**Background**

A rental firm lends painting equipment to moulding shops that spray small plastic covers in batches. It needs a six-axis spray painting robot arm with a two-station swing table, so that one batch is loaded while the other is painted. Units move from site to site, run two shifts under changing crews and get knocked about.

**Goals**

- Reach 1500 mm from the arm's vertical axis to the tool flange, with 8 kg on the flange.
- Each station carries 30 kg, holds a batch of 450 × 450 mm and can turn it under the gun.
- The stations change places within 3 s.
- The gun crosses the whole batch at 1 m/s.
- Loading height is 650 to 850 mm.
- After a move, taught programs run without measuring the stations against the arm again.
- Any motor of the arm can be changed on site without parting a joint.

**Constraints**

- 120 units a year.
- The solvent spray booth is a zone 1 area; the machine must suit it under the IEC 60079 series.
- The control cabinet stands outside the booth and is supplied separately. It gives 220 V, with 4550 W for the arm's motors, and holds the drives and the stop circuit. Compressed air is 0.8 MPa.
- The tool flange follows ISO 9409-1-50-4-M6. The gun needs one paint hose and two air hoses; its paint regulator needs a third.
- The fixed part stands on 1000 × 700 mm of floor, connectors included, and may be anchored. The stations sweep a circle of at most 3 m.
- The machine weighs at most 450 kg.
- The maker is a small robot builder with a general machine shop. It has no stamping presses or permanent moulds, and two fitters do the final assembly.

The designer's answer:

**What the booth and the batch ask**

The hardest case for the arm is 8 kg held straight out. The hardest for the table is 30 kg at the end of a beam. Zone 1 rules out bare motors, and frequent moves rule out anything that must be lined up on site.

**1. Arm and table share one column**

A separate turntable would have to be measured against the arm after every move. Here a fixed column, 168 outside and 132 inside, stands on the pedestal and carries the arm. A hub turns round it on a 170 × 295 crossed-roller ring, so the stations keep their place relative to the arm.

Each station sits 900 mm out. A turning tray's corner then passes 900 − 389 = 511 mm from the axis, clear of the plugs behind the base, which reach some 370 mm. The sweep is 2 × (900 + 389) = 2578 mm.

**2. Link lengths from the tray's two edges**

The shoulder is 190 mm out and 985 mm above the floor. The lower arm is 640 mm; the forearm is 650 along and 150 up, or 667 mm straight. The wrist centre reaches 190 + 640 + 667 = 1497 mm, and the flange 125 mm more.

At the batch's near edge, 675 mm out, with the nozzle 200 mm above the tray, the elbow folds about 55° down from square. It may go to 80°.

**3. Pressurised room, ordinary motors**

Flameproof motors would add mass in the worst place: each kilogram at the wrist costs the shoulder 9.81 × 1.31 = 13 N m. Instead, pedestal, column, arm and stations form one closed room of some 130 l. Purging takes 300 l/min for 3 minutes, about seven room volumes. Then 0.5 kPa is held, and two pressure switches in series stop the supply to motors and brakes below 0.25 kPa. So every cover gets a gasket and each of the arm's six joints a lip seal.

**4. Torque, axis by axis**

Motors and reducers are bought. Link masses are estimates.

- **A1:** about 60 kg m² at full reach, held to 12 m/s² at the gun, 1.68 m out, needs 60 × 12 / 1.68 = 429 N m. Rated 430, peak 1200; the hollow reducer bears 490.
- **A2:** weight alone asks about 390 N m at full reach, 112 of it from the payload. Rated 412. Acceleration is held to 450°/s², which asks an estimated 750 of the 1020 peak.
- **A3:** about 130 N m of weight; rated 205.
- **A4:** 8 × 9.81 × 0.125 = 10 N m from the payload; rated 45. Tilt governs: an estimated 205 N m on a bearing for 258.
- **A5:** the same 10 N m plus the wrist; rated 29.
- **A6:** 8 kg held 60 mm off the axis asks 5 N m; rated 21.
- **A7:** two loaded stations of some 60 kg give 2 × 60 × 0.9² = 97 kg m². At the rated 320 N m and 130°/s, half a turn takes 1.4 + 0.7 = 2.1 s.
- **A8, A9:** about 2 kg m² brought to 270°/s in 0.2 s asks 47 N m; rated 57.

Cycloidal reducers carry A1 to A3 on their own bearings. Strain-wave units keep the wrist small.

**5. A one-sided lower arm**

A forked arm needs a second bearing at each joint and two cheeks in line. The one-sided arm bolts to both reducers from one side, and both seats are milled in one clamping. Steel rings 4 mm thick spread the carrier screws' load on the aluminium.

A welded steel arm with 4 mm walls would weigh about 1.7 times the cast one. The extra 5 kg asks 16 N m of A2, most of its margin.

**6. Processes for 120 a year**

- **Castings:** without permanent moulds, the hollow links are sand cast, with 1.5° of draft on most faces and 3 mm left for machining. Base and turret are ductile iron, since they don't load A2. Lower arm, elbow and forearm are A356.
- **Pedestal:** sawn S235 tube and laser-cut plate, welded. The ring's seat is milled afterwards, because welding pulls the deck.
- **Hub, spiders and mounting plate:** laser-cut plate.
- **Beams:** sawn 6063 tube, 150 × 30 × 5.
- **Wrist body, A4 housing and side covers:** milled 6061, as their seats need cutting anyway.
- **Column, adapters, gear housing and flange:** turned.

**7. The beam under a full tray**

A loaded station of 58 kg acts 495 mm beyond the last screws, which gives 282 N m. With screw holes and cable slot taken off, the tube keeps about 12 100 mm³ there: 23 MPa. It sags 1.2 mm beyond the hub.

**8. Cables that turn with the joints**

Inside, the leads rise through A1's 44 mm sleeve. A loose turn of 114 mm radius under the base's floor takes the ±170°. Three lines pass A4's 24 mm liner and twist along the forearm. A6's flat lead winds like a clock spring beside A5.

The gun's paint and air hoses cross pedestal and column in a sealed sleeve, which keeps a leak out of the pressurised room, and run outside the arm from there. They slide in a guide on the turret, hang in a bight under the forearm and end in a loose ring round the gun.

**Putting it together**

1. Weld the pedestal; fit column, ring, A7 drive and gear.
2. Bolt on the hub, then the beams with their stations.
3. Join turret, A1 motor and reducer on the bench. Lower them into the base and lead the harness up while the base is open below.
4. Bolt the base to the column's plate. Add A2 drive, lower arm and elbow.
5. Build forearm and wrist on the bench, tension the belts and mount them.
6. Close couplings and covers, prove the pressure, then fit gun and hoses.

**Getting at it on site**

- A1's motor leaves through the turret's hatch, A2's and A3's behind round caps, A5's under the belt cover and A6's behind the wrist cap. Each motor takes its joint's brake along, so the arm must be propped first; the model has no prop yet.
- The arm's leads come in four lengths joined by couplings, so a worn one is renewed alone.
- The connector plate comes off by 200 mm with its leads attached, for the encoder battery.

**Against the brief**

- **Reach 1500 mm:** met, 1622 to the flange.
- **Payload 8 kg:** to be tested. By the estimated masses rated torque holds it, but A2 has only about 5 % in hand at full reach, which an error in those masses could use up; the finished links must be weighed and the sum repeated before release. A1 needs all of its rating while it accelerates.
- **30 kg a station:** met in the steel and aluminium, with 23 MPa in the beam, 40 in the hub and at worst 98 in the spider, against yields of about 170 for 6063-T6 and 235 for S235. The tray gearbox's bearing under a one-sided load is to be tested.
- **Batch 450 × 450:** met, the pan is 506 square and the tray turns endlessly.
- **Change in 3 s:** met by calculation, 2.1 s.
- **One batch loaded while the other is painted:** missed, as the loader isn't yet safe from the arm, the swinging table and the turning tray; see the first weak spot below.
- **Gun at 1 m/s:** met; A1's 160°/s gives 1.9 m/s at the near edge.
- **Loading height:** met, 755 mm.
- **Programs kept after a move:** to be tested.
- **Motor change without parting a joint:** met on the layout for four motors. A1's, 100 mm square, must be tipped out through an opening of 116 × 106; this and A4's way out past the elbow's couplings are to be tested.
- **Zone 1:** to be tested and certified. The power and signal plugs stand outside the pressurised room with no Ex type named, so certified ones must be chosen first.
- **220 V, 4550 W:** met for the arm; 1500 + 1500 + 750 + 400 + 200 + 200 W. The table adds 1000 + 2 × 400 = 1800 W; whether the cabinet supplies that is to be asked of the buyer.
- **Air and hoses:** met, four hoses at 0.8 MPa.
- **Tool flange:** met, four M6 on a 50 circle.
- **Floor 1000 × 700:** met, 849 × 643 over feet and plugs. Unanchored, its weight resists 3.63 kN × 0.29 m = 1.05 kN m, hardly more than A2's peak, so it gets four M12 anchors.
- **Sweep 3 m:** met, 2578 mm.
- **Mass 450 kg:** met by estimate, 370 kg.
- **Two shifts, moves and knocks:** not shown. The life of reducers, bearings and welds is to be worked out, and the machine shock-tested.
- **120 a year without stamping presses or permanent moulds:** met. Assembly time for two fitters is to be tested.

I see three weak spots, and all of them stay open. The joints can drive the arm into trays, pedestal or floor, and only the controller's work zone prevents it. Someone loads one tray while the arm paints over the other, and the flange reaches 1622 mm, 333 past the circle that the trays sweep. So I won't release the machine until A1 to A3 have safety-rated position limits that open the stop circuit before the arm can reach the loader. The model doesn't have these limits yet. Still to be worked out are the angle at which each must trip, from the arm's measured stopping travel with 8 kg, and the sensors, which must suit zone 1, fit the cabinet's stop circuit and not rely on the motors' ordinary encoders alone. The table can hit the loader too: at 130°/s, or 2.27 rad/s, a tray's corner swings past at 1.289 × 2.27 = 2.9 m/s. So before release, A7 and the motor of the tray being loaded also need a safety-rated interlock that keeps them off while someone is within the sweep, yet lets the arm paint. The model doesn't have it either, and its sensors and wiring are still to be worked out. A4's bearing relies on the acceleration limit, but an emergency stop leaves the braking to the motors' brakes. The tilt from that must be worked out, and weaker brakes or a larger bearing fitted if it passes 258 N m. The end-stop pins hang by their press fit alone and must be renewed after a hard run-on; they need a positive hold, which isn't drawn yet.

design.py (build123d, millimetres) builds the pieces and their assembly, and ends with product, the parts list, where each made piece names the folder of its shop programs. Part 1 of 5:

FILE: design.py
"""Six-axis spray painting robot, 1500 mm and 8 kg, on a two-station swing table."""

import math
from collections import namedtuple
from functools import cache

from build123d import *


# ---------------------------------------------------------------- axes
BASE_Z = 615  # floor to the arm's foot
TURRET_Z = 157  # foot to the turret's underside
SHOULDER = (190, 213)  # A2, out from A1 and up from the turret's underside
LOWER_ARM = 640  # A2 to A3
ELBOW_UP = 150  # A3 to A4
FOREARM = 650  # A3 to A5, along A4
WRIST = 125  # A5 to the tool flange
STATION = 900  # A7 to each tray
POSE = {"A1": -3.5, "A2": 40.5, "A3": 13, "A5": 56}
RANGE = {"A1": (-170, 170), "A2": (-80, 160), "A3": (-100, 80), "A4": (-200, 200), "A5": (-120, 120), "A6": (-360, 360), "A7": (-180, 0)}
# These are the joints' own ranges. On this table the controller's work zone keeps the arm off trays, pedestal and floor (over a tray, A2 ends at 65 to 105,
# by the elbow's angle). The outside hoses slide in a guide on the turret, and are long enough for A1 from stop to stop.

# ---------------------------------------------------------------- shop standards
STOCK = 3  # left on castings where they are machined
DRAFT = 1.5
LEAD_IN = 0.5
EDGE_BREAK = 0.3  # on cut edges that a hand meets
PLAY = 0.03  # a pilot is so much smaller than its H7 bore
SLOT_TRAVEL = 2  # a dowel's slot is so much longer than wide
PITCH = {3: 0.5, 4: 0.7, 5: 0.8, 6: 1, 8: 1.25, 10: 1.5, 12: 1.75}
CLEAR = {3: 3.4, 4: 4.5, 5: 5.5, 6: 6.6, 8: 9, 10: 11, 12: 13.5}
CAP_HEAD = {3: (5.5, 2.5), 4: (7, 3), 5: (8.5, 4), 6: (10, 5), 8: (13, 6), 10: (16, 8), 12: (18, 10)}  # ISO 4762: head, key
BUTTON_HEAD = {3: (5.7, 2), 4: (7.6, 2.5), 5: (9.5, 3), 8: (14, 5)}  # ISO 7380
SUNK_HEAD = 2.24  # ISO 10642, by the thread's diameter
FITTINGS = {4: (10, 1), 8: (14, 1)}  # push-in bulkhead fittings: the thread for each tube
HOSE_D, HARNESS_D, CONDUIT_D, SLEEVE_HOSE_D, CLIP_FOOT = 16, 28, 28, 21, 9
CLIP_LEG = HOSE_D / 2 + CLIP_FOOT
GASKET_T, GASKET_SET = 1, 0.8  # as cut, and as squeezed under a cover
FOAM_T, FOAM_SET = 3, 2  # the same for the foam under the pedestal's panels
GLANDS = {CONDUIT_D: 32, SLEEVE_HOSE_D: 32, HOSE_D: 25, 5: 12, 4: 12}  # the thread of the gland for each conduit or lead
GLAND_PITCH = 1.5
WASHER = {8: (8.4, 16, 1.6), 12: (13, 24, 2.5)}  # ISO 7089
SEAL_RAMP = 15  # the angle at which a shaft enters its lip seal
STOP_PIN, STOP_BUFFER = (16, 70), (24, 30)  # a soft pin in a polyurethane sleeve; it bends under a run-on and is then renewed
STOP_SEAT = STOP_PIN[0] - 0.02  # reamed under size, since the pin hangs in it by the press alone
WAYS = {"+X": (1, 0, 0), "-X": (-1, 0, 0), "+Y": (0, 1, 0), "-Y": (0, -1, 0), "+Z": (0, 0, 1), "-Z": (0, 0, -1)}

# A face is named by the way it looks and its level; places on it are (y, z), (x, z) or (x, y).
Holes = namedtuple("Holes", "way level places d depth through pitch reamed counter")
Bore = namedtuple("Bore", "way level at d depth cored fit")
Skim = namedtuple("Skim", "way level at size cored")
Slot = namedtuple("Slot", "way level at toward d depth through")


def ring(d, count, start=0, at=(0, 0)):
    turns = [math.radians(start + 360 * k / count) for k in range(count)]
    return [(at[0] + d / 2 * math.cos(t), at[1] + d / 2 * math.sin(t)) for t in turns]


def corners(w, h, at=(0, 0)):
    return [(at[0] + u * w / 2, at[1] + v * h / 2) for u, v in ((1, 1), (-1, 1), (-1, -1), (1, -1))]


def plain(way, level, places, d, depth, counter=None):
    """Counter is the diameter and depth of a counterbore; with no depth, a countersink."""
    return Holes(way, level, places, d, depth, True, 0, False, counter)


def tapped(way, level, places, d, depth, through=False, pitch=None):
    return Holes(way, level, places, d, depth, through, pitch or PITCH[d], False, None)


def reamed(way, level, places, d, depth, through=False):
    return Holes(way, level, places, d, depth, through, 0, True, None)


def dowel_slot(way, level, dowels, d, depth, through=False):
    """Of two dowels, or a pilot and a dowel, the first stands in a round hole and the second in this slot, which points at it: so both go in, however their distance scatters."""
    return Slot(way, level, dowels[1], dowels[0], d, depth, through)


def gland_holes(way, level, places, conduit, wall):
    return tapped(way, level, places, GLANDS[conduit], wall, True, GLAND_PITCH)


def zero_mark(way, level, at):
    """A drilled dot. Each joint has one on both its links, in line at zero: they give the motor's turn, and its encoder the rest."""
    return Holes(way, level, [at], 2, 0.6, False, 0, False, None)


def drilled_depth(h):
    """How deep a hole has the drill's full diameter."""
    return h.depth + (1 if h.through else math.ceil(3 * h.pitch) if h.pitch else 0.5)


# ---------------------------------------------------------------- bought units, by their catalogue sizes
Servo = namedtuple("Servo", "side across pilot circle screw shaft key length brake encoder plug grams name")
SERVO_1500 = Servo(100, 130, 95, 115, 8, 19, 6, 172, 42, 30, 26, 5600, "AC servo motor 220 V 1.5 kW 4.8 N m, 24 V brake, absolute encoder, thermal protector")
SERVO_1000 = Servo(80, 104, 70, 90, 6, 19, 6, 145, 36, 22, 26, 3500, "AC servo motor 220 V 1 kW 3.2 N m, 24 V brake, absolute encoder, thermal protector")
SERVO_750 = Servo(80, 104, 70, 90, 6, 19, 6, 130, 36, 22, 18, 3000, "AC servo motor 220 V 750 W 2.4 N m, 24 V brake, absolute encoder, thermal protector")
SERVO_400 = Servo(60, 78, 50, 70, 4, 14, 5, 115, 32, 18, 15, 1600, "AC servo motor 220 V 400 W 1.3 N m, 24 V brake, absolute encoder, thermal protector")
SERVO_200 = Servo(60, 78, 50, 70, 4, 14, 5, 97, 28, 18, 15, 1200, "AC servo motor 220 V 200 W 0.64 N m, 24 V brake, absolute encoder, thermal protector")
SERVO_TRAY = Servo(60, 78, 50, 70, 4, 14, 5, 85, 0, 24, 15, 1200, "AC servo motor 220 V 400 W 1.3 N m, absolute encoder, thermal protector")
SERVO_FLANGE, SERVO_SPIGOT = 8, 3
SHAFT_LENGTH = {19: 35, 14: 30}
# Each motor has one round keyed socket for power, brake, encoder and thermal protector: on its side, with the plug turned so far, or on its back.
SIDE_SOCKETS, BACK_SOCKET_SHIFT = {"A1": -90, "A2": 240, "A6": 0, "A7": 0, "A8": 0, "A9": 0}, 8
LEAD_D = {"A1": 12, "A2": 12, "A3": 9, "A4": 7, "A5": 7, "A6": 7, "A7": 12, "A8": 7, "A9": 7, "air 1": 4, "air 2": 4, "purge": 4, "switch": 4}
COUPLING = {12: (24, 40, 30), 9: (18, 32, 24), 7: (15, 30, 20), 4: (10, 22, 18)}  # in-line couplings by their lead: diameter, length of socket and of plug
UNION = (9, 32)  # a straight push-in union for tube 4
PLUG_RISE, PLUG_OUT, PLUG_REACH = 0.75, 1.2, 1.2  # an angled plug by its diameter: the outlet's height, the plug's, and the outlet's length

Cycloid = namedtuple("Cycloid", "body flange circle screw carrier out_circle out_screw spigot dowel recess rear_circle rear_screw seal servo ratio grams")
A2_GEAR = Cycloid(136, 160, 147, 6, 110, 84, 10, 50, 8, 114, 124, 5, 176, SERVO_1500, 126, 6300)  # size 42N
A3_GEAR = Cycloid(113, 134, 123, 5, 88, 68, 8, 40, 6, 92, 103, 4, 148, SERVO_750, 108, 3800)  # size 25N
CASE_X, CASE_FLANGE, CASE_REAR, CARRIER_X, ADAPTER_X = 97, 18, 63, 129, 43  # along A2 and A3 alike
CASE_SCREWS, CARRIER_SCREWS, RECESS_DEPTH = 12, 9, 6

A1_BODY, A1_FLANGE, A1_CARRIER, A1_HOLLOW, A1_SPIGOT = 182, 222, 150, 66, 93  # hollow cycloidal reducer, size 50C
A1_FLANGE_Z, A1_LENGTH = (28, 50), 68
A1_CASE_RING, A1_CARRIER_RING = ring(204, 8, 7.5), ring(122, 9, 10)
A1_MOTOR_OFFSET, A1_MOTOR_ANGLE = 80, 255
A1_MOTOR = ring(2 * A1_MOTOR_OFFSET, 1, A1_MOTOR_ANGLE)[0]

A4_FIXED, A4_OUTPUT, A4_SPIGOT, A4_LENGTH, A4_INPUT, A4_LINER = 90, 110, 60, 50, 38, 24  # hollow strain wave reducer, size 25
A4_FIXED_RING, A4_OUTPUT_RING, A4_INPUT_RING = ring(77, 8, 22.5), ring(100, 12, 15), ring(33.5, 6)
WAVE_BODY, WAVE_FLANGE, WAVE_OUTPUT = 63, 79, 36  # strain wave reducers of A5 and A6, size 17
WAVE_CASE_RING, WAVE_OUTPUT_RING = ring(71, 8, 22.5), ring(23, 8, 22.5)
BELT_PITCH, BELT_WIDTH, PULLEY_WIDTH, PULLEY_WEB = 5, 9, 15, 5  # HTD 5M
A4_TEETH, A4_CENTRES, A5_TEETH, A5_CENTRES = 32, 62.5, 24, 115

SLEW_BORE, SLEW_RACE, SLEW_OUTSIDE, SLEW_WIDTH, SLEW_STEP = 170, 226, 295, 36, 7  # crossed roller slewing ring
SLEW_INNER_RING, SLEW_OUTER_RING = ring(197, 12, 15), ring(260, 16)
SLEW_GREASE = (0, 100)  # a way through the inner ring to the rollers
A7_FLANGE, A7_PILOT, A7_SHAFT, A7_KEY, A7_LENGTH, A7_RING = 120, 110, 25, 8, 120, ring(145, 4, 45)  # planetary gearbox, size 120
TRAY_PILOT, TRAY_FLANGE, TRAY_OUTPUT, TRAY_OUT_Z, TRAY_IN_Z = 90, 118, 63, 25, -62  # planetary gearbox with flange output, size 90
TRAY_CASE_RING, TRAY_OUTPUT_RING = ring(107, 8, 22.5), ring(50, 8, 22.5)
PLUG_W, PLUG_H, PLUG_FLANGE, PLUG_SEAT, PLUG_HOOD = 43, 94, 115, 28, 62  # heavy-duty connector, size 16B
PLUG_HOLES, PLUG_WINDOW, PLUG_TAPER, CODE_PIN = (32, 103), (35, 86), 12, (10, 33)
ROUND_PLUG, PURGE_VALVE, ARM_SWITCH = 36, (54, 44), (24, 16)  # the pedestal's signal plug; the outlet of the purge air; the arm's pressure switch

# ---------------------------------------------------------------- pedestal
PEDESTAL_W, PEDESTAL_D, DECK_Z, DECK_T = 700, 510, 435, 12
LEG, RAIL, TUBE_WALL, TUBE_R = 50, 40, 4, 6
FOOT_D, FOOT_T, FOOT_SHIFT, ANCHOR_D, ANCHOR_AT = 104, 8, 9, 14, 38  # four M12 floor anchors take the moment of a fast arm
LEG_AT = (PEDESTAL_W - LEG, PEDESTAL_D - LEG)
LEG_LENGTH = DECK_Z - DECK_T - FOOT_T
LONG_RAIL, SHORT_RAIL, CROSS_RAIL = PEDESTAL_W - 2 * LEG, PEDESTAL_D - 2 * LEG, LEG_AT[0] - RAIL
RAIL_Z = (105, DECK_Z - DECK_T - RAIL / 2)
CROSS_RAIL_Y = 150
PANEL_T, PLUG_PANEL_T, PANEL_LAP, PANEL_GAP = 1.5, 4, 18, 6
PANEL_H = RAIL_Z[1] - RAIL_Z[0] - RAIL + 2 * PANEL_LAP
PANEL_SCREW_RISE = 11  # from a rail's middle toward its panel
PANEL_SCREW_X = {LONG_RAIL: (-250, -125, 0, 125, 250), SHORT_RAIL: (-155, 0, 155)}
STILE_W, STILE_T, STILE_H, STILE_SCREW_Z = 30, 6, RAIL_Z[1] - RAIL_Z[0] - RAIL, (-60, 60)  # flats beside the legs, on which the panels' ends seal
STILE_HOLES = tapped("+Z", STILE_T, [(0, z) for z in STILE_SCREW_Z], 4, STILE_T, True)
PANEL_PLUG, PANEL_FITTING = (-70, -66), (115, -64)
PANEL_SPARE, SPARE_HOLE, SPARE_GROMMET = (0, -22), 40, 50  # a spare cable entry, shut by a blind grommet
RAIL_HOLES = {length: tapped("-Y", -RAIL / 2, [(x, PANEL_SCREW_RISE) for x in xs], 4, TUBE_WALL, True) for length, xs in PANEL_SCREW_X.items()}
PANEL_PLACES = {length: [(x, s * ((RAIL_Z[1] - RAIL_Z[0]) / 2 - PANEL_SCREW_RISE)) for x in xs for s in (1, -1)]
                + [(s * (length - STILE_W) / 2, z) for z in STILE_SCREW_Z for s in (1, -1)] for length, xs in PANEL_SCREW_X.items()}
PANEL_OPENING, OPENING_R = {length: (length - 2 * STILE_W, STILE_H) for length in PANEL_SCREW_X}, 6
FOAM_OUTLINE = {length: (length - 2 * PANEL_GAP, PANEL_H, 3) for length in PANEL_SCREW_X}
# The bottom lies on the lower rails and has a third long panel under it; its rear strip carries what doesn't pass the plug panel
BOTTOM_Z, BOTTOM_T, BOTTOM_Y = RAIL_Z[0] + RAIL / 2, 4, 179
WELD_PLAY = 0.2  # its notches are so much wider than the legs, which they space while these are tacked
BOTTOM_HOSES, BOTTOM_SENSOR = gland_holes("-Z", 0, [(130, BOTTOM_Y)], SLEEVE_HOSE_D, BOTTOM_T), gland_holes("-Z", 0, [(40, BOTTOM_Y)], 5, BOTTOM_T)
BOTTOM_SWITCH = gland_holes("-Z", 0, [(5, BOTTOM_Y)], LEAD_D["switch"], BOTTOM_T)
BOTTOM_SIGNAL, BOTTOM_VALVE = (tapped("-Z", 0, [(x, BOTTOM_Y)], 25, BOTTOM_T, True, GLAND_PITCH) for x in (230, -60))
BOTTOM_HOLES = [tapped("-Z", 0, PANEL_PLACES[LONG_RAIL], 4, BOTTOM_T, True), BOTTOM_HOSES, BOTTOM_SENSOR, BOTTOM_SWITCH, BOTTOM_SIGNAL, BOTTOM_VALVE]
PLUG_PANEL_HOLES = [tapped("+Z", PLUG_PANEL_T, corners(*PLUG_HOLES, PANEL_PLUG), 4, PLUG_PANEL_T, True),
                    tapped("+Z", PLUG_PANEL_T, [PANEL_FITTING], FITTINGS[8][0], PLUG_PANEL_T, True, FITTINGS[8][1])]

# ---------------------------------------------------------------- column and swing drive
MODULE, GEAR_TEETH, PINION_TEETH, BACKLASH, GEAR_WIDTH = 3, 110, 19, 0.15, 30
PINION_AT = (-MODULE * (GEAR_TEETH + PINION_TEETH) / 2, 0)
HUB_Z, HUB_T, HUB_D, HUB_HOLE = 490, 20, 460, 174
SEAT_D, SEAT_DEPTH, DECK_HOLE = 232, 1, 120  # the slewing ring's seat is milled after welding
SEAT_Z = DECK_Z - SEAT_DEPTH
GEAR_LIP = HUB_Z - SEAT_Z - SLEW_STEP - SLEW_WIDTH
PLATE_W, PLATE_T, PLATE_R, PLATE_HOLE = 336, 20, 25, 110
COLUMN_D, COLUMN_BORE, COLUMN_H = 168, 132, BASE_Z - PLATE_T - SEAT_Z
COLUMN_RING, COLUMN_DOWELS, COLUMN_WINDOW, COLUMN_WINDOW_Z = ring(150, 6), ring(150, 2, 30), 62, 124
COLUMN_LAND, HUB_SEAL = HUB_Z + HUB_T - SEAT_Z, (SLEW_BORE, 200, 15)  # DIN 3760
COLUMN_OUTSIDE = [(SLEW_BORE - 0.15, 0, COLUMN_LAND, 3), (COLUMN_D, COLUMN_LAND, COLUMN_H)]
COLUMN_INSIDE = [(COLUMN_BORE, 0, COLUMN_H)]
COLUMN_HOLES = [holes for way, level in (("+Z", COLUMN_H), ("-Z", 0)) for holes in (tapped(way, level, COLUMN_RING, 10, 18), reamed(way, level, COLUMN_DOWELS, 10, 10))]
COLUMN_FRONT = Bore("-Y", -COLUMN_D / 2, (0, COLUMN_WINDOW_Z), COLUMN_WINDOW, 30, 0, False)
# The trays' conduit leaves the column's back low down, by an angled gland; all else leaves through the window's upper half and hangs in clips under
# the mounting plate. So the conduit, which lies on the hub, rolls through beneath them
COLUMN_REAR = Bore("+Y", COLUMN_D / 2, (0, 104), 44, 3, 0, False)
COLUMN_GLAND = gland_holes("+Y", COLUMN_REAR.level - COLUMN_REAR.depth, [COLUMN_REAR.at], SLEEVE_HOSE_D, 17)
GROMMET_T = 12
# what passes the window: diameter, x, and height above the window's middle
FRONT_LEADS = {"power": (18, -19, 3), "signal": (12, 20, 2), "hoses": (SLEEVE_HOSE_D, 0, 17), "sensor": (5, -17, 19)}
HANGING, HANGING_Y = {"power": (FRONT_LEADS["power"][0], -22), "hoses": (HOSE_D, 14), "signal": (FRONT_LEADS["signal"][0], 48)}, -160  # diameter and x in the clips
PINION_WAY = 65  # it passes the pinion and stays inside the gear guard
DECK_RECESS = Bore("-Z", 0, PINION_AT, A7_PILOT + 1, 5, PINION_WAY, False)  # for the gearbox's pilot; its play sets the backlash
DECK_SEAT = Bore("+Z", DECK_T, (0, 0), SEAT_D, SEAT_DEPTH, DECK_HOLE, False)
DECK_COLUMN = plain("-Z", 0, COLUMN_RING, CLEAR[10], DECK_T)
DECK_EARTH = tapped("-Z", 0, [(180, -70)], 6, DECK_T, True)  # in a spot that is masked from the coat
DECK_NIPPLES = tapped("-Z", 0, [SLEW_GREASE, (-158, 72)], 6, DECK_T, True)  # for the slewing ring and for the teeth, behind the rear panel
A7_STOP_RADIUS, A7_STOP_PAST, A7_LUG = 198, 1, (40, 30, 20)  # the lugs stand so many degrees past each end of the swing
GUARD_LIP = (2, 12, 8)  # a rubber strip closes the gap between guard and skirt: thickness, lap on the guard, height above it
DECK_SPARE = tapped("+Z", DECK_T, [(319, 93)], 5, 6)  # a screw keeps the paint out of it
DECK_HOLES = [DECK_COLUMN, DECK_EARTH, DECK_NIPPLES, DECK_SPARE, reamed("-Z", 0, COLUMN_DOWELS[:1], 10, DECK_T, True), tapped("+Z", DECK_T, SLEW_INNER_RING, 8, DECK_T, True),
              tapped("+Z", DECK_T, [(x + PINION_AT[0], y) for x, y in A7_RING], 8, DECK_T, True)]
DECK_SLOT = dowel_slot("-Z", 0, COLUMN_DOWELS, 10, DECK_T, True)
HUB_DOWELS = ring(260, 2, 11.25)
GEAR_OUTSIDE = [(MODULE * (GEAR_TEETH + 2), 0, GEAR_WIDTH)]
GEAR_INSIDE = [(SLEW_OUTSIDE, 0, GEAR_WIDTH - GEAR_LIP), (236, GEAR_WIDTH - GEAR_LIP, GEAR_WIDTH)]
GEAR_HOLES = [plain("+Z", GEAR_WIDTH, SLEW_OUTER_RING, CLEAR[8], GEAR_LIP), reamed("+Z", GEAR_WIDTH, HUB_DOWELS, 8, GEAR_LIP, True)]
PINION_Z, PINION_HUB, PINION_HUB_D = 16, 18, 44  # above the gearbox's face
PINION_OUTSIDE = [(PINION_HUB_D, 0, PINION_HUB), (MODULE * (PINION_TEETH + 2), PINION_HUB, PINION_HUB + GEAR_WIDTH)]
PINION_INSIDE = [(A7_SHAFT, 0, PINION_HUB + GEAR_WIDTH)]
PINION_KEYWAY = 15.8  # DIN 6885, from the axis
PINION_HOLE = tapped("+X", PINION_HUB_D / 2, [(0, PINION_HUB / 2)], 6, 7, True)

# ---------------------------------------------------------------- hub, beams and stations
BEAM_W, BEAM_H, BEAM_WALL, BEAM_FROM, BEAM_TO = 150, 30, 5, 280, 970
TONGUE, TONGUE_R, HUB_BLEND = 430, 25, 60
SKIRT_T, SKIRT_H, SKIRT_D = 2, 26, 458  # skirt and gear guard leave a gap of 3, too narrow for a finger
TONGUE_SCREWS = [(x, y) for x in (-55, 55) for y in (305, 355, 405)]
TONGUE_DOWELS = [(55, 330), (-55, 380)]
TONGUE_SLOT = (360, 90, 22)  # for the conduit: middle, length, width
FLAG_PLACES, HUB_LEAD = ring(216, 2), 195  # the flags pass inside the conduit to the near tray
TEE_Y, TEE_Z, TEE_ARM, TEE_SCREWS = 225, 14, 38, [(-24, 24), (24, 24)]  # where the trays' conduit branches
HUB_RING = plain("+Z", HUB_T, SLEW_OUTER_RING, CLEAR[8], HUB_T, (SUNK_HEAD * 8, 0))
HUB_FLAGS = tapped("+Z", HUB_T, FLAG_PLACES, 8, 12)
HUB_CLIPS = tapped("+Z", HUB_T, [(-CLIP_LEG, -285), (-HUB_LEAD - CLIP_LEG, 0)], 4, 9)
HUB_TEE = tapped("+Z", HUB_T, [(x, y + TEE_Y) for x, y in TEE_SCREWS], 4, 9)
HUB_EYES = tapped("+Z", HUB_T, ring(440, 2, 15), 8, 12)  # for two lifting eyes
HUB_SEAL_BORE = Bore("-Z", 0, (0, 0), HUB_SEAL[1], HUB_SEAL[2], HUB_HOLE, True)
BEAM_DOWEL = (8, 12)  # half of it is pressed into the steel
HUB_HOLES = [HUB_RING, HUB_FLAGS, HUB_CLIPS, HUB_TEE, HUB_EYES, reamed("-Z", 0, HUB_DOWELS[:1], 8, 14), reamed("-Z", 0, [(0, A7_STOP_RADIUS)], STOP_SEAT, HUB_T, True),
             reamed("-Z", 0, [(s * x, s * y) for x, y in TONGUE_DOWELS for s in (1, -1)], BEAM_DOWEL[0], BEAM_DOWEL[1] / 2),
             tapped("-Z", 0, [(x, s * y) for x, y in TONGUE_SCREWS for s in (1, -1)], 8, 13)]
HUB_SLOT = dowel_slot("-Z", 0, HUB_DOWELS, 8, 14)
BOX, BOX_WALL, BOX_R, BOX_FLOOR, BOX_LID, BOX_TOP = 160, 4, 10, 10, 10, 650
BOX_H = BOX_TOP - BOX_LID - HUB_Z - BOX_FLOOR
BOX_SCREWS, BOX_DOWELS = corners(100, 100), ring(100, 2)
BOX_GLAND = gland_holes("-Y", -BOX / 2, [(0, 18)], HOSE_D, BOX_WALL)
BEAM_SCREWS = TONGUE_SCREWS + [(x, y + STATION) for x, y in BOX_SCREWS]
BEAM_DOWELS = TONGUE_DOWELS + [(x, y + STATION) for x, y in BOX_DOWELS]
BEAM_ACCESS = 18  # the holes in the underside, through which the screws go in
BEAM_SEATS = plain("-Z", -BEAM_WALL, BEAM_SCREWS, CLEAR[8], BEAM_WALL)
BEAM_HOLES = [plain("-Z", -BEAM_H, BEAM_SCREWS, BEAM_ACCESS, BEAM_WALL, (BEAM_ACCESS + 2 * EDGE_BREAK, 0)), plain("+Z", 0, BEAM_SCREWS, CLEAR[8], BEAM_WALL), reamed("+Z", 0, BEAM_DOWELS[::2], BEAM_DOWEL[0], BEAM_WALL, True)]
BEAM_DOWEL_SLOTS = [dowel_slot("+Z", 0, pair, BEAM_DOWEL[0], BEAM_WALL, True) for pair in (BEAM_DOWELS[:2], BEAM_DOWELS[2:])]
BEAM_SLOTS = [(385, 80, 22), (715, 90, 22)]
FLOOR_HOLES = [tapped("+Z", BOX_FLOOR, BOX_SCREWS, 8, BOX_FLOOR, True), reamed("-Z", 0, BOX_DOWELS, BEAM_DOWEL[0], BEAM_DOWEL[1] / 2)]
LID_BORE = Bore("+Z", BOX_LID, (0, 0), TRAY_PILOT, BOX_LID, TRAY_PILOT - 2, True)
LID_HOLES = tapped("+Z", BOX_LID, TRAY_CASE_RING, 5, BOX_LID, True)
LID_BRUSH = tapped("+Z", BOX_LID, [(0, 67)], 6, BOX_LID, True)  # its carbon runs on the bare rim of the tray hub and earths the tray
TRAY_HUB_T = 8
TRAY_HUB_OUTSIDE = [(140, -20, TRAY_HUB_T), (30, TRAY_HUB_T, TRAY_HUB_T + 5)]
TRAY_HUB_INSIDE = [(128, -20, -4), (TRAY_OUTPUT, -4, 0)]
TRAY_HUB_HOLES = plain("+Z", TRAY_HUB_T, TRAY_OUTPUT_RING, CLEAR[6], TRAY_HUB_T)
TRAY, TRAY_RAIL_W, TRAY_RAIL_H, TRAY_RAIL_WALL = 550, 20, 40, 2
SPIDER_T, SPIDER_ARM, SPIDER_RIM, SPIDER_GUSSET, SPIDER_BLEND, SPIDER_SHORT = 6, 80, 28, 56, 12, 6  # its rim carries the pan's whole edge
SPIDER_HOLES = plain("+Z", SPIDER_T, TRAY_OUTPUT_RING, CLEAR[6], SPIDER_T)
PAN, PAN_H, PAN_T, PAN_BEND = 506, 66, 1.5, 1.5
PAN_SLOT, PAN_SLOT_PITCH, PAN_WINDOW = (140, 30), 160, (110, 22)
TRAY_POSTS = ring(280, 4)  # they carry the middle of the pan
GUIDE_AT, GUIDE_T, GUIDE_W, GUIDE_H, GUIDE_LEAD = 351, 8, 36, 62, 17  # inside each corner of the pan: they centre it from 12 aside before it meets the rails
ROWS, ROW_PITCH, ROW_PARTS, PART_PITCH, PART, PART_SHORT, PART_GAP = 5, 99, 18, 27.5, (22, 86, 10), 22, 3

# ---------------------------------------------------------------- base
FOOT_W, FOOT_H, FOOT_R = 330, 20, 25
BASE_D, BASE_H, BASE_WALL = 315, 155, 9
BASE_BOLTS, BASE_DOWELS = corners(276, 276), [(-100, 146), (100, 146)]
REAR_W, REAR_H, REAR_Y, REAR_D, REAR_NECK = 274, 134, -235, 72, 200
REAR_Z = FOOT_H + REAR_H / 2
REAR_OPENING = (238, 110)
A1_SEAT_Z, A1_FLOOR, A1_BOSS = 59, (45, 55), 156
A1_SEAL = (280, 296, 12)  # shaft, bore, width
HOUSING_RIM = (298, 4.5)  # over the seal; it widens the face that seals the turret to 10 beyond the A1 motor's cast pocket
BASE_RECESS = Bore("+Z", BASE_H, (0, 0), HOUSING_RIM[0] + 4, 4, A1_SEAL[1] - 10, False)  # the rim turns in it
STOP_RADIUS, STOP_LUG, STOP_TOP = 128, 16, 120  # pin and lug meet 1 degree past each end of A1
REAR_SCREWS = [(x, z) for x in (-127, 0, 127) for z in (-61, 61)]
BASE_SPOT = 2  # the bolts' washers lie on spot faces
BASE_BOLT_HOLES = plain("+Z", FOOT_H, BASE_BOLTS, CLEAR[12], FOOT_H, (WASHER[12][1] + 2, BASE_SPOT))
BASE_CARRIER = plain("-Z", A1_FLOOR[0] - 2, A1_CARRIER_RING, CLEAR[10], A1_SEAT_Z - A1_FLOOR[0] + 2 + STOCK)
HARNESS_LOOP, SERVICE_LOOP = 114, 44  # radii of the harness: its loose turn under the floor, and its slack behind the connector plate
BASE_CLIP = tapped("-Y", REAR_Y + REAR_D - BASE_WALL - 2, [(93, REAR_Z)], 4, 9)  # in the rear box; the harness is held here, between those two
BASE_MARK = zero_mark("-X", -155.3, (0, BASE_H - 8))
BASE_DRAINS = plain("+Z", A1_FLOOR[1], [(-95, 60), (95, 60), (95, -55), (-95, -55)], 8, A1_FLOOR[1] - A1_FLOOR[0])
BASE_UNDER = [Skim("-Z", 0, (0, 0), (FOOT_W, FOOT_W), 250), Skim("-Z", BASE_CARRIER.level, (0, 0), A1_BOSS + 2, A1_SPIGOT - 2 * STOCK),
              BASE_CARRIER, reamed("-Z", 0, BASE_DOWELS[:1], 10, 13)]
BASE_SLOT = dowel_slot("-Z", 0, BASE_DOWELS, 10, 13)
BASE_TOP = [Skim("+Z", BASE_H, (0, 0), BASE_D, A1_SEAL[1] - 2 * STOCK), Bore("+Z", BASE_H - BASE_RECESS.depth, (0, 0), A1_SEAL[1], A1_SEAL[2], BASE_RECESS.cored, True),
            Skim("+Z", A1_SEAT_Z, (0, 0), A1_BOSS + 2, A1_SPIGOT - 2 * STOCK),
            Bore("+Z", A1_SEAT_Z, (0, 0), A1_SPIGOT, A1_SEAT_Z - BASE_CARRIER.level, A1_SPIGOT - 2 * STOCK, True), BASE_BOLT_HOLES]
BASE_REAR = [Skim("-Y", REAR_Y, (0, REAR_Z), (REAR_W, REAR_H), 100), tapped("-Y", REAR_Y, [(x, z + REAR_Z) for x, z in REAR_SCREWS], 4, 9), BASE_CLIP]
PLATE_COLUMN = plain("+Z", PLATE_T, COLUMN_RING, CLEAR[10], PLATE_T)
PLATE_SENSOR = tapped("-Z", 0, [(-146, -16), (-146, 16)], 5, 10)
PLATE_CLIPS = tapped("-Z", 0, [(x - d / 2 - CLIP_FOOT, HANGING_Y) for d, x in HANGING.values()], 4, 9)
PLATE_HOLES = [PLATE_COLUMN, PLATE_CLIPS, reamed("+Z", PLATE_T, COLUMN_DOWELS[:1], 10, PLATE_T, True), tapped("+Z", PLATE_T, BASE_BOLTS, 12, PLATE_T, True), reamed("+Z", PLATE_T, BASE_DOWELS, 10, 12), PLATE_SENSOR]
PLATE_SLOT = dowel_slot("+Z", PLATE_T, COLUMN_DOWELS, 10, PLATE_T, True)
SENSOR_D, SENSOR_L, SENSOR_GAP, SENSOR_PLATE_T, SPACER_L = 12, 55, 2, 4, 45  # the two nuts set the gap

# connector plate: x to the right, y up, z out of the box
REAR_PLATE_T, REAR_PLUGS, REAR_FITTINGS = 4, [(36, 0), (98, 0)], [(-71, -20), (-43, -20)]
BOARD, BOARD_AT, BOARD_SCREWS, STANDOFF = (84, 58, 1.6), (-74, 23), (76, 50), (4.2, 10)
ENCODER_PLUGS = {f"A{k + 1}": (20 * (k % 3 - 1), 21 - 11 * (k // 3)) for k in range(6)}
BOARD_PLUGS = {"battery": (35, 3), "fresh battery": (35, -8), "socket": (2, -2), **ENCODER_PLUGS}
BATTERY, BATTERY_AT, BATTERY_SCREWS = (32, 56, 17), (-12, 10), [(0, -33), (0, 33)]
REAR_PLATE_SCREWS = plain("+Z", REAR_PLATE_T, REAR_SCREWS, CLEAR[4], REAR_PLATE_T)
REAR_EARTH = tapped("-Z", 0, [(-8, -44)], 6, REAR_PLATE_T, True)
REAR_PLATE_HOLES = [tapped("+Z", REAR_PLATE_T, [p for at in REAR_PLUGS for p in corners(*PLUG_HOLES, at)], 4, REAR_PLATE_T, True),
                    tapped("+Z", REAR_PLATE_T, REAR_FITTINGS, FITTINGS[4][0], REAR_PLATE_T, True, FITTINGS[4][1]),
                    tapped("+Z", REAR_PLATE_T, [(x + BATTERY_AT[0], y + BATTERY_AT[1]) for x, y in BATTERY_SCREWS], 3, REAR_PLATE_T, True),
                    plain("+Z", REAR_PLATE_T, corners(*BOARD_SCREWS, BOARD_AT), STANDOFF[0], REAR_PLATE_T), REAR_EARTH]
RATING_PLATE, RATING_AT, RATING_BREAK = (76, 44, 0.5), (70, -200), 0.2

# ---------------------------------------------------------------- A1 gear housing; z = 0 is the turret's underside
HOUSING_H = TURRET_Z - A1_SEAT_Z - A1_FLANGE_Z[1]
HOUSING_FLANGE, HOUSING_ROOF, SLEEVE_D, SLEEVE_BORE = 22, 14, 50, 44
TURRET_RING = [p for k, p in enumerate(ring(2 * STOP_RADIUS, 12, 15)) if k not in (7, 8, 9)] + [ring(2 * STOP_RADIUS, 1, A1_MOTOR_ANGLE + s * 32)[0] for s in (-1, 1)]
TURRET_DOWELS, A1_STOP, A1_STOP_UP = [(-STOP_RADIUS, 0)], [(STOP_RADIUS, 0)], 10  # the stop pin reaches into the turret as the first of its two dowels
HOUSING_OUTSIDE = [(A1_FLANGE, -HOUSING_H, -HOUSING_FLANGE), (A1_SEAL[0], -HOUSING_FLANGE, -HOUSING_RIM[1], -6), (HOUSING_RIM[0], -HOUSING_RIM[1], 0)]
HOUSING_INSIDE = [(A1_BODY, -HOUSING_H, -HOUSING_ROOF), (SLEEVE_D, -HOUSING_ROOF, 0)]
HOUSING_TURRET = plain("-Z", -HOUSING_FLANGE, TURRET_RING, CLEAR[10], HOUSING_FLANGE)
HOUSING_NIPPLE, HOUSING_VENT = (tapped("+Z", 0, [at], 6, HOUSING_ROOF, True) for at in ((-45, 50), (-65, -5)))
# The A1 motor is screwed down from above by the four plain holes of its flange. Through the hatch a ratchet turns them, by a bit 120 long that lies in the motor's corner.
A1_MOTOR_SCREWS = ring(SERVO_1500.circle, 4, A1_MOTOR_ANGLE + 45, A1_MOTOR)
HOUSING_TOP = [Bore("+Z", 0, A1_MOTOR, SERVO_1500.pilot, SERVO_SPIGOT + 1, 0, True), Bore("+Z", -SERVO_SPIGOT - 1, A1_MOTOR, 48, 33, 0, False),
               tapped("+Z", 0, A1_MOTOR_SCREWS[1:3], SERVO_1500.screw, HOUSING_ROOF, True), tapped("+Z", 0, A1_MOTOR_SCREWS[::3], SERVO_1500.screw, 14),
               reamed("+Z", 0, TURRET_DOWELS, 8, 12), HOUSING_NIPPLE, HOUSING_VENT]
HOUSING_UNDER = [tapped("-Z", -HOUSING_H, A1_CASE_RING, 10, 18), HOUSING_TURRET, reamed("-Z", -HOUSING_FLANGE, A1_STOP, STOP_SEAT, HOUSING_FLANGE, True)]
SLEEVE_OUTSIDE = [(SLEEVE_D - 2, -96, -HOUSING_ROOF), (SLEEVE_D + 0.05, -HOUSING_ROOF, 0), (SLEEVE_D + 6, 0, 3)]
SLEEVE_INSIDE = [(SLEEVE_BORE, -96, 3)]
TUBE_SEAL, TUBE_SEAL_Z = (SLEEVE_OUTSIDE[0][0], A1_HOLLOW, 10), 14  # keeps the grease out of the cable way
# each lead's place in the harness through A1, which fans out in the sleeve's grommet, and in the arm's conduit
HARNESS = {"A1": (-2, -7.3), "A2": (-6.6, 3.8), "A3": (2.7, 8.7), "A4": (8.3, -4.1), "A5": (9.2, 4.1), "A6": (3.1, 0.7), "air 1": (-3.4, 11.1), "air 2": (6.8, -9.4),
           "purge": (12.5, -0.5), "switch": (3.3, -12.8)}
HARNESS_FAN, HARNESS_VENT = 1.4, (8, -14.5, -6)  # the purge air comes back through the vent
IN_CONDUIT = {"A3": (6, 0), "A4": (0.5, 7), "A5": (-5.5, 2.5), "A6": (-3, -5), "air 1": (6.5, 7), "air 2": (-8.5, -3), "purge": (3, -7.5), "switch": (-6, 8.2)}
# The harness parts at couplings. Those to the arm's conduit lie side by side behind the hatch, leaning toward the tower; A2's is clipped to a spacer on the wall
PACK_AT, PACK_LEAN, A2_CLIP_TURN, A2_CLIP_D = (30, 8, 82), 32, 225, COUPLING[LEAD_D["A2"]][0] - 1
IN_PACK = {"A3": (1, 16), "A4": (1, -14), "A5": (10, 0), "A6": (-7, 0), "air 1": (-14, 17), "air 2": (15, -13), "purge": (16, 13), "switch": (-11, -20)}

# ---------------------------------------------------------------- turret
TURRET_D, TURRET_STEP, TURRET_DECK, TURRET_WALL = (314, 302), 20, 60, 8
HUMP_X, HUMP_REAR, HUMP_ROUND = (-115, 65), -148, (85, 65)  # the round of its back, left and right
HUMP_KNEE, HUMP_SLOPE, HUMP_TOP, HUMP_BEND, HUMP_CROWN, HUMP_EDGE = 160, 36, 280, 90, 750, 15
HUMP_CHIN = [(95, 50), (240, 140)]  # the neck's front, under the barrel
BARREL_D, BARREL_LEFT, BARREL_OPENING, CAP_H, CAP_WALL, CAP_EDGE = 192, -118, 150, 20, 5, 10
TOWER_Y, TOWER_W, TOWER_TOP, TOWER_X, TOWER_EDGE, TOWER_MOUTH = 15, 72, 160, 124, 14, 122
RIB_Y, RIB_W, RIB_TOP, RIB_X = -52, 24, 125, 92
HATCH, HATCH_AT, HATCH_LAND, HATCH_T = (144, 134), (18, 137), 14, 3  # the A1 motor tips forward and leaves through it
HATCH_OPENING = (HATCH[0] - 2 * HATCH_LAND, HATCH[1] - 2 * HATCH_LAND)
HATCH_SCREWS = corners(HATCH[0] - 22, HATCH[1] - 16) + [p for s in (1, -1) for p in ((s * (HATCH[0] / 2 - 8), 0), (0, s * (HATCH[1] / 2 - 8)))]
A2_CAP_RING = ring(168, 6, 30)
TURRET_UNDER = [Skim("-Z", 0, (0, 0), TURRET_D[0], 210), tapped("-Z", 0, TURRET_RING, 10, TURRET_STEP, True), reamed("-Z", 0, A1_STOP, STOP_PIN[0], A1_STOP_UP + 1)]
TURRET_SLOT = dowel_slot("-Z", 0, A1_STOP + TURRET_DOWELS, 8, 13)
TURRET_GLAND = gland_holes("+X", TOWER_X, [(TOWER_Y, TOWER_MOUTH)], CONDUIT_D, 10)
HOSE_SEAT, HOSE_GUIDE_D = Bore("+X", RIB_X, (RIB_Y, 98), 16, 2, 0, False), 20  # on the rib a spacer carries a wide clip, in which the hoses slide
HOSE_POST = tapped("+X", RIB_X - HOSE_SEAT.depth, [HOSE_SEAT.at], 5, 10)
COUPLING_POST = tapped("+X", HUMP_X[1], [(70, 102)], 5, TURRET_WALL, True)  # for the spacer of A2's coupling, whose stud goes in with sealant
TURRET_MARKS = [zero_mark("-X", -TURRET_D[0] / 2, (0, 6)), zero_mark("+Y", SHOULDER[0] + 94.5, (CASE_X - 6, SHOULDER[1]))]
TURRET_RIGHT = [Skim("+X", CASE_X, SHOULDER, BARREL_D, A2_GEAR.body - 2 * STOCK), Bore("+X", CASE_X, SHOULDER, A2_GEAR.body, 26, A2_GEAR.body - 2 * STOCK, True),
                tapped("+X", CASE_X, ring(A2_GEAR.circle, CASE_SCREWS, 15, SHOULDER), A2_GEAR.screw, 14)]
TURRET_MOUTH = [Skim("+X", TOWER_X, (TOWER_Y, TOWER_MOUTH), 46, 0), TURRET_GLAND, HOSE_SEAT, HOSE_POST, COUPLING_POST]
TURRET_LEFT = [Skim("-X", BARREL_LEFT, SHOULDER, BARREL_D, BARREL_OPENING), Bore("-X", BARREL_LEFT, SHOULDER, BARREL_OPENING + 4, 5, BARREL_OPENING, False),
               tapped("-X", BARREL_LEFT, [(y + SHOULDER[0], z + SHOULDER[1]) for y, z in A2_CAP_RING], 5, 10)]
TURRET_HATCH = [Skim("-X", BARREL_LEFT, HATCH_AT, HATCH, 100), tapped("-X", BARREL_LEFT, [(y + HATCH_AT[0], z + HATCH_AT[1]) for y, z in HATCH_SCREWS], 4, 13, True)]

# ---------------------------------------------------------------- lower arm; z runs from A2 to A3
ARM_X, ARM_WALL, ARM_EDGE, ARM_WEB = (99, 165), 7, 7, 14
ARM_ENDS, ARM_HOLLOW_BACK, ARM_BELLY = (97, 82), 720, 2800  # radii: foot and head, the hollow back, the front
ARM_RECESS, ARM_WINDOW, ARM_WINDOW_W = (140, 116), 72, 46
ARM_PARTING = sum(ARM_X) / 2
SEAL_W = 8
ARM_JOINTS = [(A2_GEAR, (0, 0)), (A3_GEAR, (0, LOWER_ARM))]
ARM_SCREWS = [plain("+X", CARRIER_X + ARM_WEB, ring(g.out_circle, CARRIER_SCREWS, 0, at), CLEAR[g.out_screw], ARM_WEB + STOCK) for g, at in ARM_JOINTS]
ARM_INNER = [[Bore("-X", ARM_X[0], at, g.seal, SEAL_W + 1, g.seal - 8, True), Skim("-X", CARRIER_X, at, g.carrier + 6, g.spigot - 2 * STOCK),
              Bore("-X", CARRIER_X, at, g.spigot, ARM_WEB + STOCK, g.spigot - 2 * STOCK, True),
              dowel_slot("-X", CARRIER_X, [at, *ring(g.out_circle, 1, 180, at)], g.dowel, 11)] for g, at in ARM_JOINTS]
ARM_OUTER = [[Skim("+X", CARRIER_X + ARM_WEB, at, g.carrier - 2, g.spigot - 2 * STOCK), holes] for (g, at), holes in zip(ARM_JOINTS, ARM_SCREWS)]
ARM_CLIPS = [(56, 190), (58, 280), (60, 370), (62, 470), (66, 560)]  # where the hose bundle is tied
ARM_CLIP_HOLES = tapped("+X", ARM_X[1], [(y - CLIP_LEG, z) for y, z in ARM_CLIPS], 4, ARM_WALL, True)
ARM_DRAINS = plain("-X", ARM_X[0], [(0, 140), (8, 515)], CLEAR[6], ARM_WALL)  # under the windows; the casting is bolted down through them to be milled
ARM_MARKS = [zero_mark("+Y", end + 0.1, (ARM_X[0] + 7, z)) for end, z in zip(ARM_ENDS, (0, LOWER_ARM))]
PRESSURE_RING_T, PRESSURE_RING_W = 4, {10: 22, 8: 16}  # steel under the carrier screws, whose heads would sink into the aluminium

# ---------------------------------------------------------------- elbow; y runs along the forearm
ELBOW_D, ELBOW_LEFT, ELBOW_OPENING, ELBOW_WALL = 156, -100, 116, 7
ELBOW_W, ELBOW_NARROW, ELBOW_END, ELBOW_Z, ELBOW_STEP, ELBOW_EDGE = 128, 92, 80, (40, 212), 88, 12
ELBOW_FLANGE, COVER_T, COVER_FROM, COVER_LAND = 16, 6, 6, 16
ELBOW_MOUTH, ELBOW_MOUTH_Z = (90, 142), 124
ELBOW_EARS, ELBOW_EAR = plain("+Y", ELBOW_END - 10, [(-36, 135), (36, 135)], CLEAR[6], 9), (24, 18, 7)  # in the mouth; they bolt the casting down to be milled
A3_CAP_RING = ring(133, 6, 30)
COVER_SCREWS = [(s * x, z) for s in (1, -1) for x, z in ((52, 199), (54, 108), (36, 44))]
COVER_FITTINGS = [(-22, ELBOW_UP), (22, ELBOW_UP)]
A4_HOUSING_SCREWS = [(x, z) for x in (-53, 53) for z in (54, 104, 198)]
A4_HOUSING_DOWELS = [(x, ELBOW_UP) for x in (-54.5, 54.5)]
KEY_WAY, KEY_WAY_Z = (82, 16), 70  # a straight key reaches the A4 belt's lower screws through it
ELBOW_PAD, ELBOW_PAD_AT, ELBOW_PAD_X = (110, 70), (-8, 162), 66
ELBOW_GLAND = gland_holes("+X", ELBOW_PAD_X, [(16, 158)], CONDUIT_D, 11)
ELBOW_BREATHER = plain("+Z", ELBOW_Z[1], [(8, -48)], CLEAR[6], ELBOW_WALL + 1)  # a hollow screw holds the pressure switch under the roof, and gives it the booth's pressure
ELBOW_PORT = tapped("-Y", 1 - ELBOW_D / 2, [(60, 0)], 6, ELBOW_WALL + 1, True)  # plugged; a gauge here proves the arm's pressure
IN_ELBOW, IN_ELBOW_Y = {"A5": (-12, 167), "A6": (-12, 150), "purge": (-26, 144)}, 18  # the couplings of what goes on through A4, behind the cover
ELBOW_MARK = zero_mark("+Y", ELBOW_D / 2 - 1.5, (CASE_X - 6, 0))
ELBOW_BRACKET = tapped("+X", ELBOW_PAD_X, [(-46, 180), (-22, 180)], 5, 11, True)
ELBOW_RIGHT = [Skim("+X", CASE_X, (0, 0), ELBOW_D, A3_GEAR.body - 2 * STOCK), Bore("+X", CASE_X, (0, 0), A3_GEAR.body, 26, A3_GEAR.body - 2 * STOCK, True),
               tapped("+X", CASE_X, ring(A3_GEAR.circle, CASE_SCREWS, 15), A3_GEAR.screw, 14),
               Skim("+X", ELBOW_PAD_X, ELBOW_PAD_AT, ELBOW_PAD, 0), ELBOW_GLAND, ELBOW_BRACKET]
ELBOW_CAP = [Skim("-X", ELBOW_LEFT, (0, 0), ELBOW_D, ELBOW_OPENING), Bore("-X", ELBOW_LEFT, (0, 0), ELBOW_OPENING + 4, 5, ELBOW_OPENING, False),
             tapped("-X", ELBOW_LEFT, A3_CAP_RING, 5, 10)]

ELBOW_REAR = [Skim("-Y", -ELBOW_END, (0, ELBOW_Z[1] / 2), (ELBOW_W, ELBOW_Z[1]), 0), tapped("-Y", -ELBOW_END, COVER_SCREWS, 4, 10)]
ELBOW_FRONT = [Skim("+Y", ELBOW_END, (0, ELBOW_Z[1] / 2), (ELBOW_W, ELBOW_Z[1]), 0), tapped("+Y", ELBOW_END, A4_HOUSING_SCREWS, 6, 13.5),
               reamed("+Y", ELBOW_END, A4_HOUSING_DOWELS, 6, 8)]
COVER_SCREW_HOLES = plain("+Z", COVER_T, COVER_SCREWS, CLEAR[4], COVER_T)
COVER_HOLES = tapped("+Z", COVER_T, COVER_FITTINGS, FITTINGS[4][0], COVER_T, True, FITTINGS[4][1])
REGULATOR_D, REGULATOR_AT, BRACKET_T, BRACKET_RIM = 62, (-62, 268), 5, 11
REGULATOR_SCREWS = [(REGULATOR_AT[0] + s * 10, REGULATOR_AT[1]) for s in (-1, 1)]

# ---------------------------------------------------------------- A4 drive; y as in the elbow, z = 0 on A4
A4_HOUSING_T, A4_POCKET, A4_POCKET_D, A4_SLOT_D = 38, 29, 90, 62
A4_HOUSING_Y = ELBOW_END + A4_HOUSING_T
COLLAR_T = 4
A4_Y = A4_HOUSING_Y + COLLAR_T
ROOT_Y = A4_Y + A4_LENGTH
MOTOR_PLATE, MOTOR_PLATE_T, MOTOR_PLATE_SCREWS, MOTOR_PLATE_SLOT = (64, 86), 5, (36, 76), 3
MOTOR_PLATE_BORE = Bore("+Z", MOTOR_PLATE_T, (0, 0), SERVO_200.pilot, MOTOR_PLATE_T, SERVO_200.pilot - 2, True)
MOTOR_PLATE_HOLES = tapped("+Z", MOTOR_PLATE_T, ring(SERVO_200.circle, 4, 45), 4, MOTOR_PLATE_T, True)
A4_HOUSING_BOLTS = plain("+Y", A4_HOUSING_Y, [(x, z - ELBOW_UP) for x, z in A4_HOUSING_SCREWS], CLEAR[6], A4_HOUSING_T, (11, 10))
A4_REDUCER_BOLTS = plain("-Y", ELBOW_END + A4_POCKET, A4_FIXED_RING, CLEAR[5], A4_HOUSING_T - A4_POCKET)
A4_DOWELS = [(x, z - ELBOW_UP) for x, z in A4_HOUSING_DOWELS]
A4_HOUSING_REAR = [A4_REDUCER_BOLTS, tapped("-Y", ELBOW_END, corners(*MOTOR_PLATE_SCREWS[::-1], (0, -A4_CENTRES)), 4, 10),
                   reamed("-Y", ELBOW_END, A4_DOWELS[:1], 6, 10), dowel_slot("-Y", ELBOW_END, A4_DOWELS, 6, 10)]
A4_HOUSING_FRONT = [Bore("+Y", A4_HOUSING_Y, (0, 0), A4_SPIGOT, A4_HOUSING_T - A4_POCKET, 0, True), A4_HOUSING_BOLTS]
A4_SEAL = (A4_OUTPUT, 118, 6)
COLLAR_L = COLLAR_T + A4_LENGTH - 1
COLLAR_OUTSIDE = [(124, 0, COLLAR_L)]
COLLAR_INSIDE = [(A4_SPIGOT, 0, COLLAR_T), (A4_OUTPUT + 3, COLLAR_T, COLLAR_L - A4_SEAL[2]), (A4_SEAL[1], COLLAR_L - A4_SEAL[2], COLLAR_L)]
COLLAR_HOLES = plain("-Z", 0, A4_FIXED_RING, CLEAR[5], COLLAR_T)
COLLAR_MARK = zero_mark("-X", -COLLAR_OUTSIDE[0][0] / 2, (0, COLLAR_L - 10))

# ---------------------------------------------------------------- forearm
ROOT_D, ROOT_L, ROOT_TAPER, TUBE_D, FOREARM_WALL = 118, 14, 70, (92, 84), 6
FORK_FROM, FORK_H, FORK_R, FORK_X, FORK_GAP, BRIDGE_TO = 488, 100, 28, 60, 89, 581
A5_MOTOR_Y = FOREARM - A5_CENTRES
FORK_OPENING, STUB_SEAT = (68, 64), 40
BELT_COVER_H, CABLE_COVER_H, SIDE_WALL, SIDE_EDGE, SIDE_BOSS = 34, 24, 3, 5, 9
SIDE_SCREWS = [(FORK_FROM + 7 - FOREARM, 0), (-58, 43), (-58, -43), *ring(89, 1, 45), *ring(89, 1, -45)]
SIDE_HOLES = {h: plain("+Z", h, SIDE_SCREWS, CLEAR[3], h, (6, 10)) for h in (BELT_COVER_H, CABLE_COVER_H)}
COVER_CLIP = tapped("+Z", BELT_COVER_H, [(-32, -43)], 4, 9)  # holds the gun's hoses
SIDE_BOSSES = SIDE_SCREWS + COVER_CLIP.places
STUB_RING = ring(52, 4, 45)
CHEEK_CLIP = tapped("-X", -FORK_X, [(FOREARM - 60, 11)], 4, 9)  # holds the coupling between the A6 lead and its coil
COIL_CLIP_D = COUPLING[LEAD_D["A6"]][0] - 1
FOREARM_MARKS = [zero_mark("-X", -ROOT_D / 2, (ROOT_Y + 6, 0)), zero_mark("+Z", FORK_H / 2, (2 - (FORK_X + FORK_GAP / 2) / 2, FOREARM))]
FOREARM_ROOT = [Skim("-Y", ROOT_Y, (0, 0), ROOT_D + 2, A4_SPIGOT - 2 * STOCK), Bore("-Y", ROOT_Y, (0, 0), A4_SPIGOT, 6, A4_SPIGOT - 2 * STOCK, True),
                tapped("-Y", ROOT_Y, A4_OUTPUT_RING, 4, 11)]
FORK_SIZE = (FOREARM + FORK_H / 2 - FORK_FROM, FORK_H)
FORK_SIDES = {way: [Skim(way, s * FORK_X, (FORK_FROM + FORK_SIZE[0] / 2, 0), FORK_SIZE, 0), Bore(way, s * FORK_X, (FOREARM, 0), d, FORK_X - FORK_GAP / 2, 0, way == "+X"),
                    tapped(way, s * FORK_X, [(y + FOREARM, z) for y, z in SIDE_SCREWS], 3, 8), tapped(way, s * FORK_X, [(y + FOREARM, z) for y, z in screws], 4, 9)]
              for way, s, d, screws in (("+X", 1, WAVE_BODY, WAVE_CASE_RING + corners(*MOTOR_PLATE_SCREWS, (-A5_CENTRES, 0))), ("-X", -1, STUB_SEAT, STUB_RING))}

# ---------------------------------------------------------------- wrist; y runs along A6
BODY_W, BODY_R, BODY_Y, NOSE_FROM, NOSE_D = 86, 16, (-40, 114), 52, 86
POCKET_W, POCKET_R, A6_MOTOR_Y, A6_Y, A6_OUT_Y = 62, 8.5, 60, 72, 109
BEARING = (25, 37, 7)  # 6805, sealed on both sides
A5_SEAL, A6_SEAL = (WAVE_OUTPUT, 44, 4), (60, WAVE_FLANGE + 1, 8)
COIL_X, COIL_R, COIL_TURNS, COIL_T = -75, (36.5, 9), 3, 3  # a flat lead of its own, 3 x 11, feeds A6 and winds like a clock spring between 2 and 4.8 turns
BODY_MARKS = [zero_mark("+Z", BODY_W / 2, (BODY_R - BODY_W / 2 + 2, 0)), zero_mark("+Z", NOSE_D / 2 - 0.25, (0, BODY_Y[1] - 12))]
WRIST_CAP_T, WRIST_CAP_SCREWS = 4, [(-20, 37), (20, 37), (20, -37), (-20, -37)]
BODY_NOSE = [Bore("+Y", BODY_Y[1], (0, 0), A6_SEAL[1], BODY_Y[1] - A6_Y, 0, True), Bore("+Y", A6_Y, (0, 0), SERVO_200.pilot, A6_Y - A6_MOTOR_Y, 0, True),
             tapped("+Y", A6_Y, WAVE_CASE_RING, 4, 7.5), tapped("+Y", A6_Y, ring(SERVO_200.circle, 4, 45), 4, A6_Y - A6_MOTOR_Y, True)]
BODY_TAIL = tapped("-Y", BODY_Y[0], WRIST_CAP_SCREWS, 3, 8)
A5_OUT_X, A5_HEAD_X = BODY_W / 2 - 2, POCKET_W / 2 + 4.5
BODY_A5_SCREWS = plain("-X", A5_HEAD_X, WAVE_OUTPUT_RING, CLEAR[4], A5_OUT_X - A5_HEAD_X)
BODY_RIGHT = [Bore("+X", BODY_W / 2, (0, 0), WAVE_OUTPUT, BODY_W / 2 - A5_OUT_X, 0, True), plain("+X", A5_OUT_X, WAVE_OUTPUT_RING, CLEAR[4], A5_OUT_X - POCKET_W / 2)]
BODY_LEFT = [Bore("-X", -BODY_W / 2, (0, 0), BEARING[1] - 0.02, BEARING[2] + 1, 0, True), Bore("-X", -BODY_W / 2 + BEARING[2] + 1, (0, 0), 34, 4, 0, False),
             Bore("-X", POCKET_W / 2, (0, 0), 32, A5_HEAD_X - POCKET_W / 2, 0, False)]
STUB_T, STUB_BORE, STUB_FLOAT = 4, 18, 0.5  # the reducer alone locates A5: the stub centres itself in the bearing before it is screwed fast, and the bearing floats on it
STUB_L = FORK_X - BODY_W / 2 + 1 + BEARING[2]
STUB_SHOULDER = BEARING[2] + STUB_FLOAT - STUB_L
STUB_OUTSIDE = [(BEARING[0] - 0.01, -STUB_L, STUB_SHOULDER), (28, STUB_SHOULDER, -12), (STUB_SEAT - STUB_FLOAT, -12, 0), (62, 0, STUB_T)]
STUB_INSIDE = [(STUB_BORE, -STUB_L, -10), (30, -10, STUB_T)]
STUB_HOLES = plain("+Z", STUB_T, STUB_RING, CLEAR[4], STUB_T)
TOOL_D, TOOL_RECESS, TOOL_RING, TOOL_PIN = 63, 31.5, ring(50, 4, 45), [(25, 0)]  # ISO 9409-1-50-4-M6
FLANGE_T, FLANGE_WEB = WRIST - A6_OUT_Y, 5
FLANGE_SHIELD = BODY_Y[1] + 1 - A6_OUT_Y  # a disc in front of the seal keeps the spray off it
FLANGE_OUTSIDE = [(A6_SEAL[0], -2, FLANGE_SHIELD, -3), (NOSE_D - 4, FLANGE_SHIELD, FLANGE_SHIELD + 2), (TOOL_D, FLANGE_SHIELD + 2, FLANGE_T)]
FLANGE_INSIDE = [(WAVE_OUTPUT, -2, 0), (12, 0, FLANGE_WEB), (TOOL_RECESS, FLANGE_WEB, FLANGE_T)]
FLANGE_SCREWS = plain("+Z", FLANGE_WEB, WAVE_OUTPUT_RING, CLEAR[4], FLANGE_WEB)
FLANGE_HOLES = [FLANGE_SCREWS, tapped("+Z", FLANGE_T, TOOL_RING, 6, 10), reamed("+Z", FLANGE_T, TOOL_PIN, 6, 8), zero_mark("-Y", -TOOL_D / 2, (0, FLANGE_T - 4))]
POST_D, POST_L, POST_FLANGE, ROD_D, ROD_Z, ROD_X, GUN_X = 30, 76, 8, 16, 58, (-68, 17), -46
POST_OUTSIDE = [(TOOL_RECESS - PLAY, -5, 0), (TOOL_D, 0, POST_FLANGE), (POST_D, POST_FLANGE, POST_L)]
POST_SCREWS = plain("+Z", POST_FLANGE, TOOL_RING, CLEAR[6], POST_FLANGE)
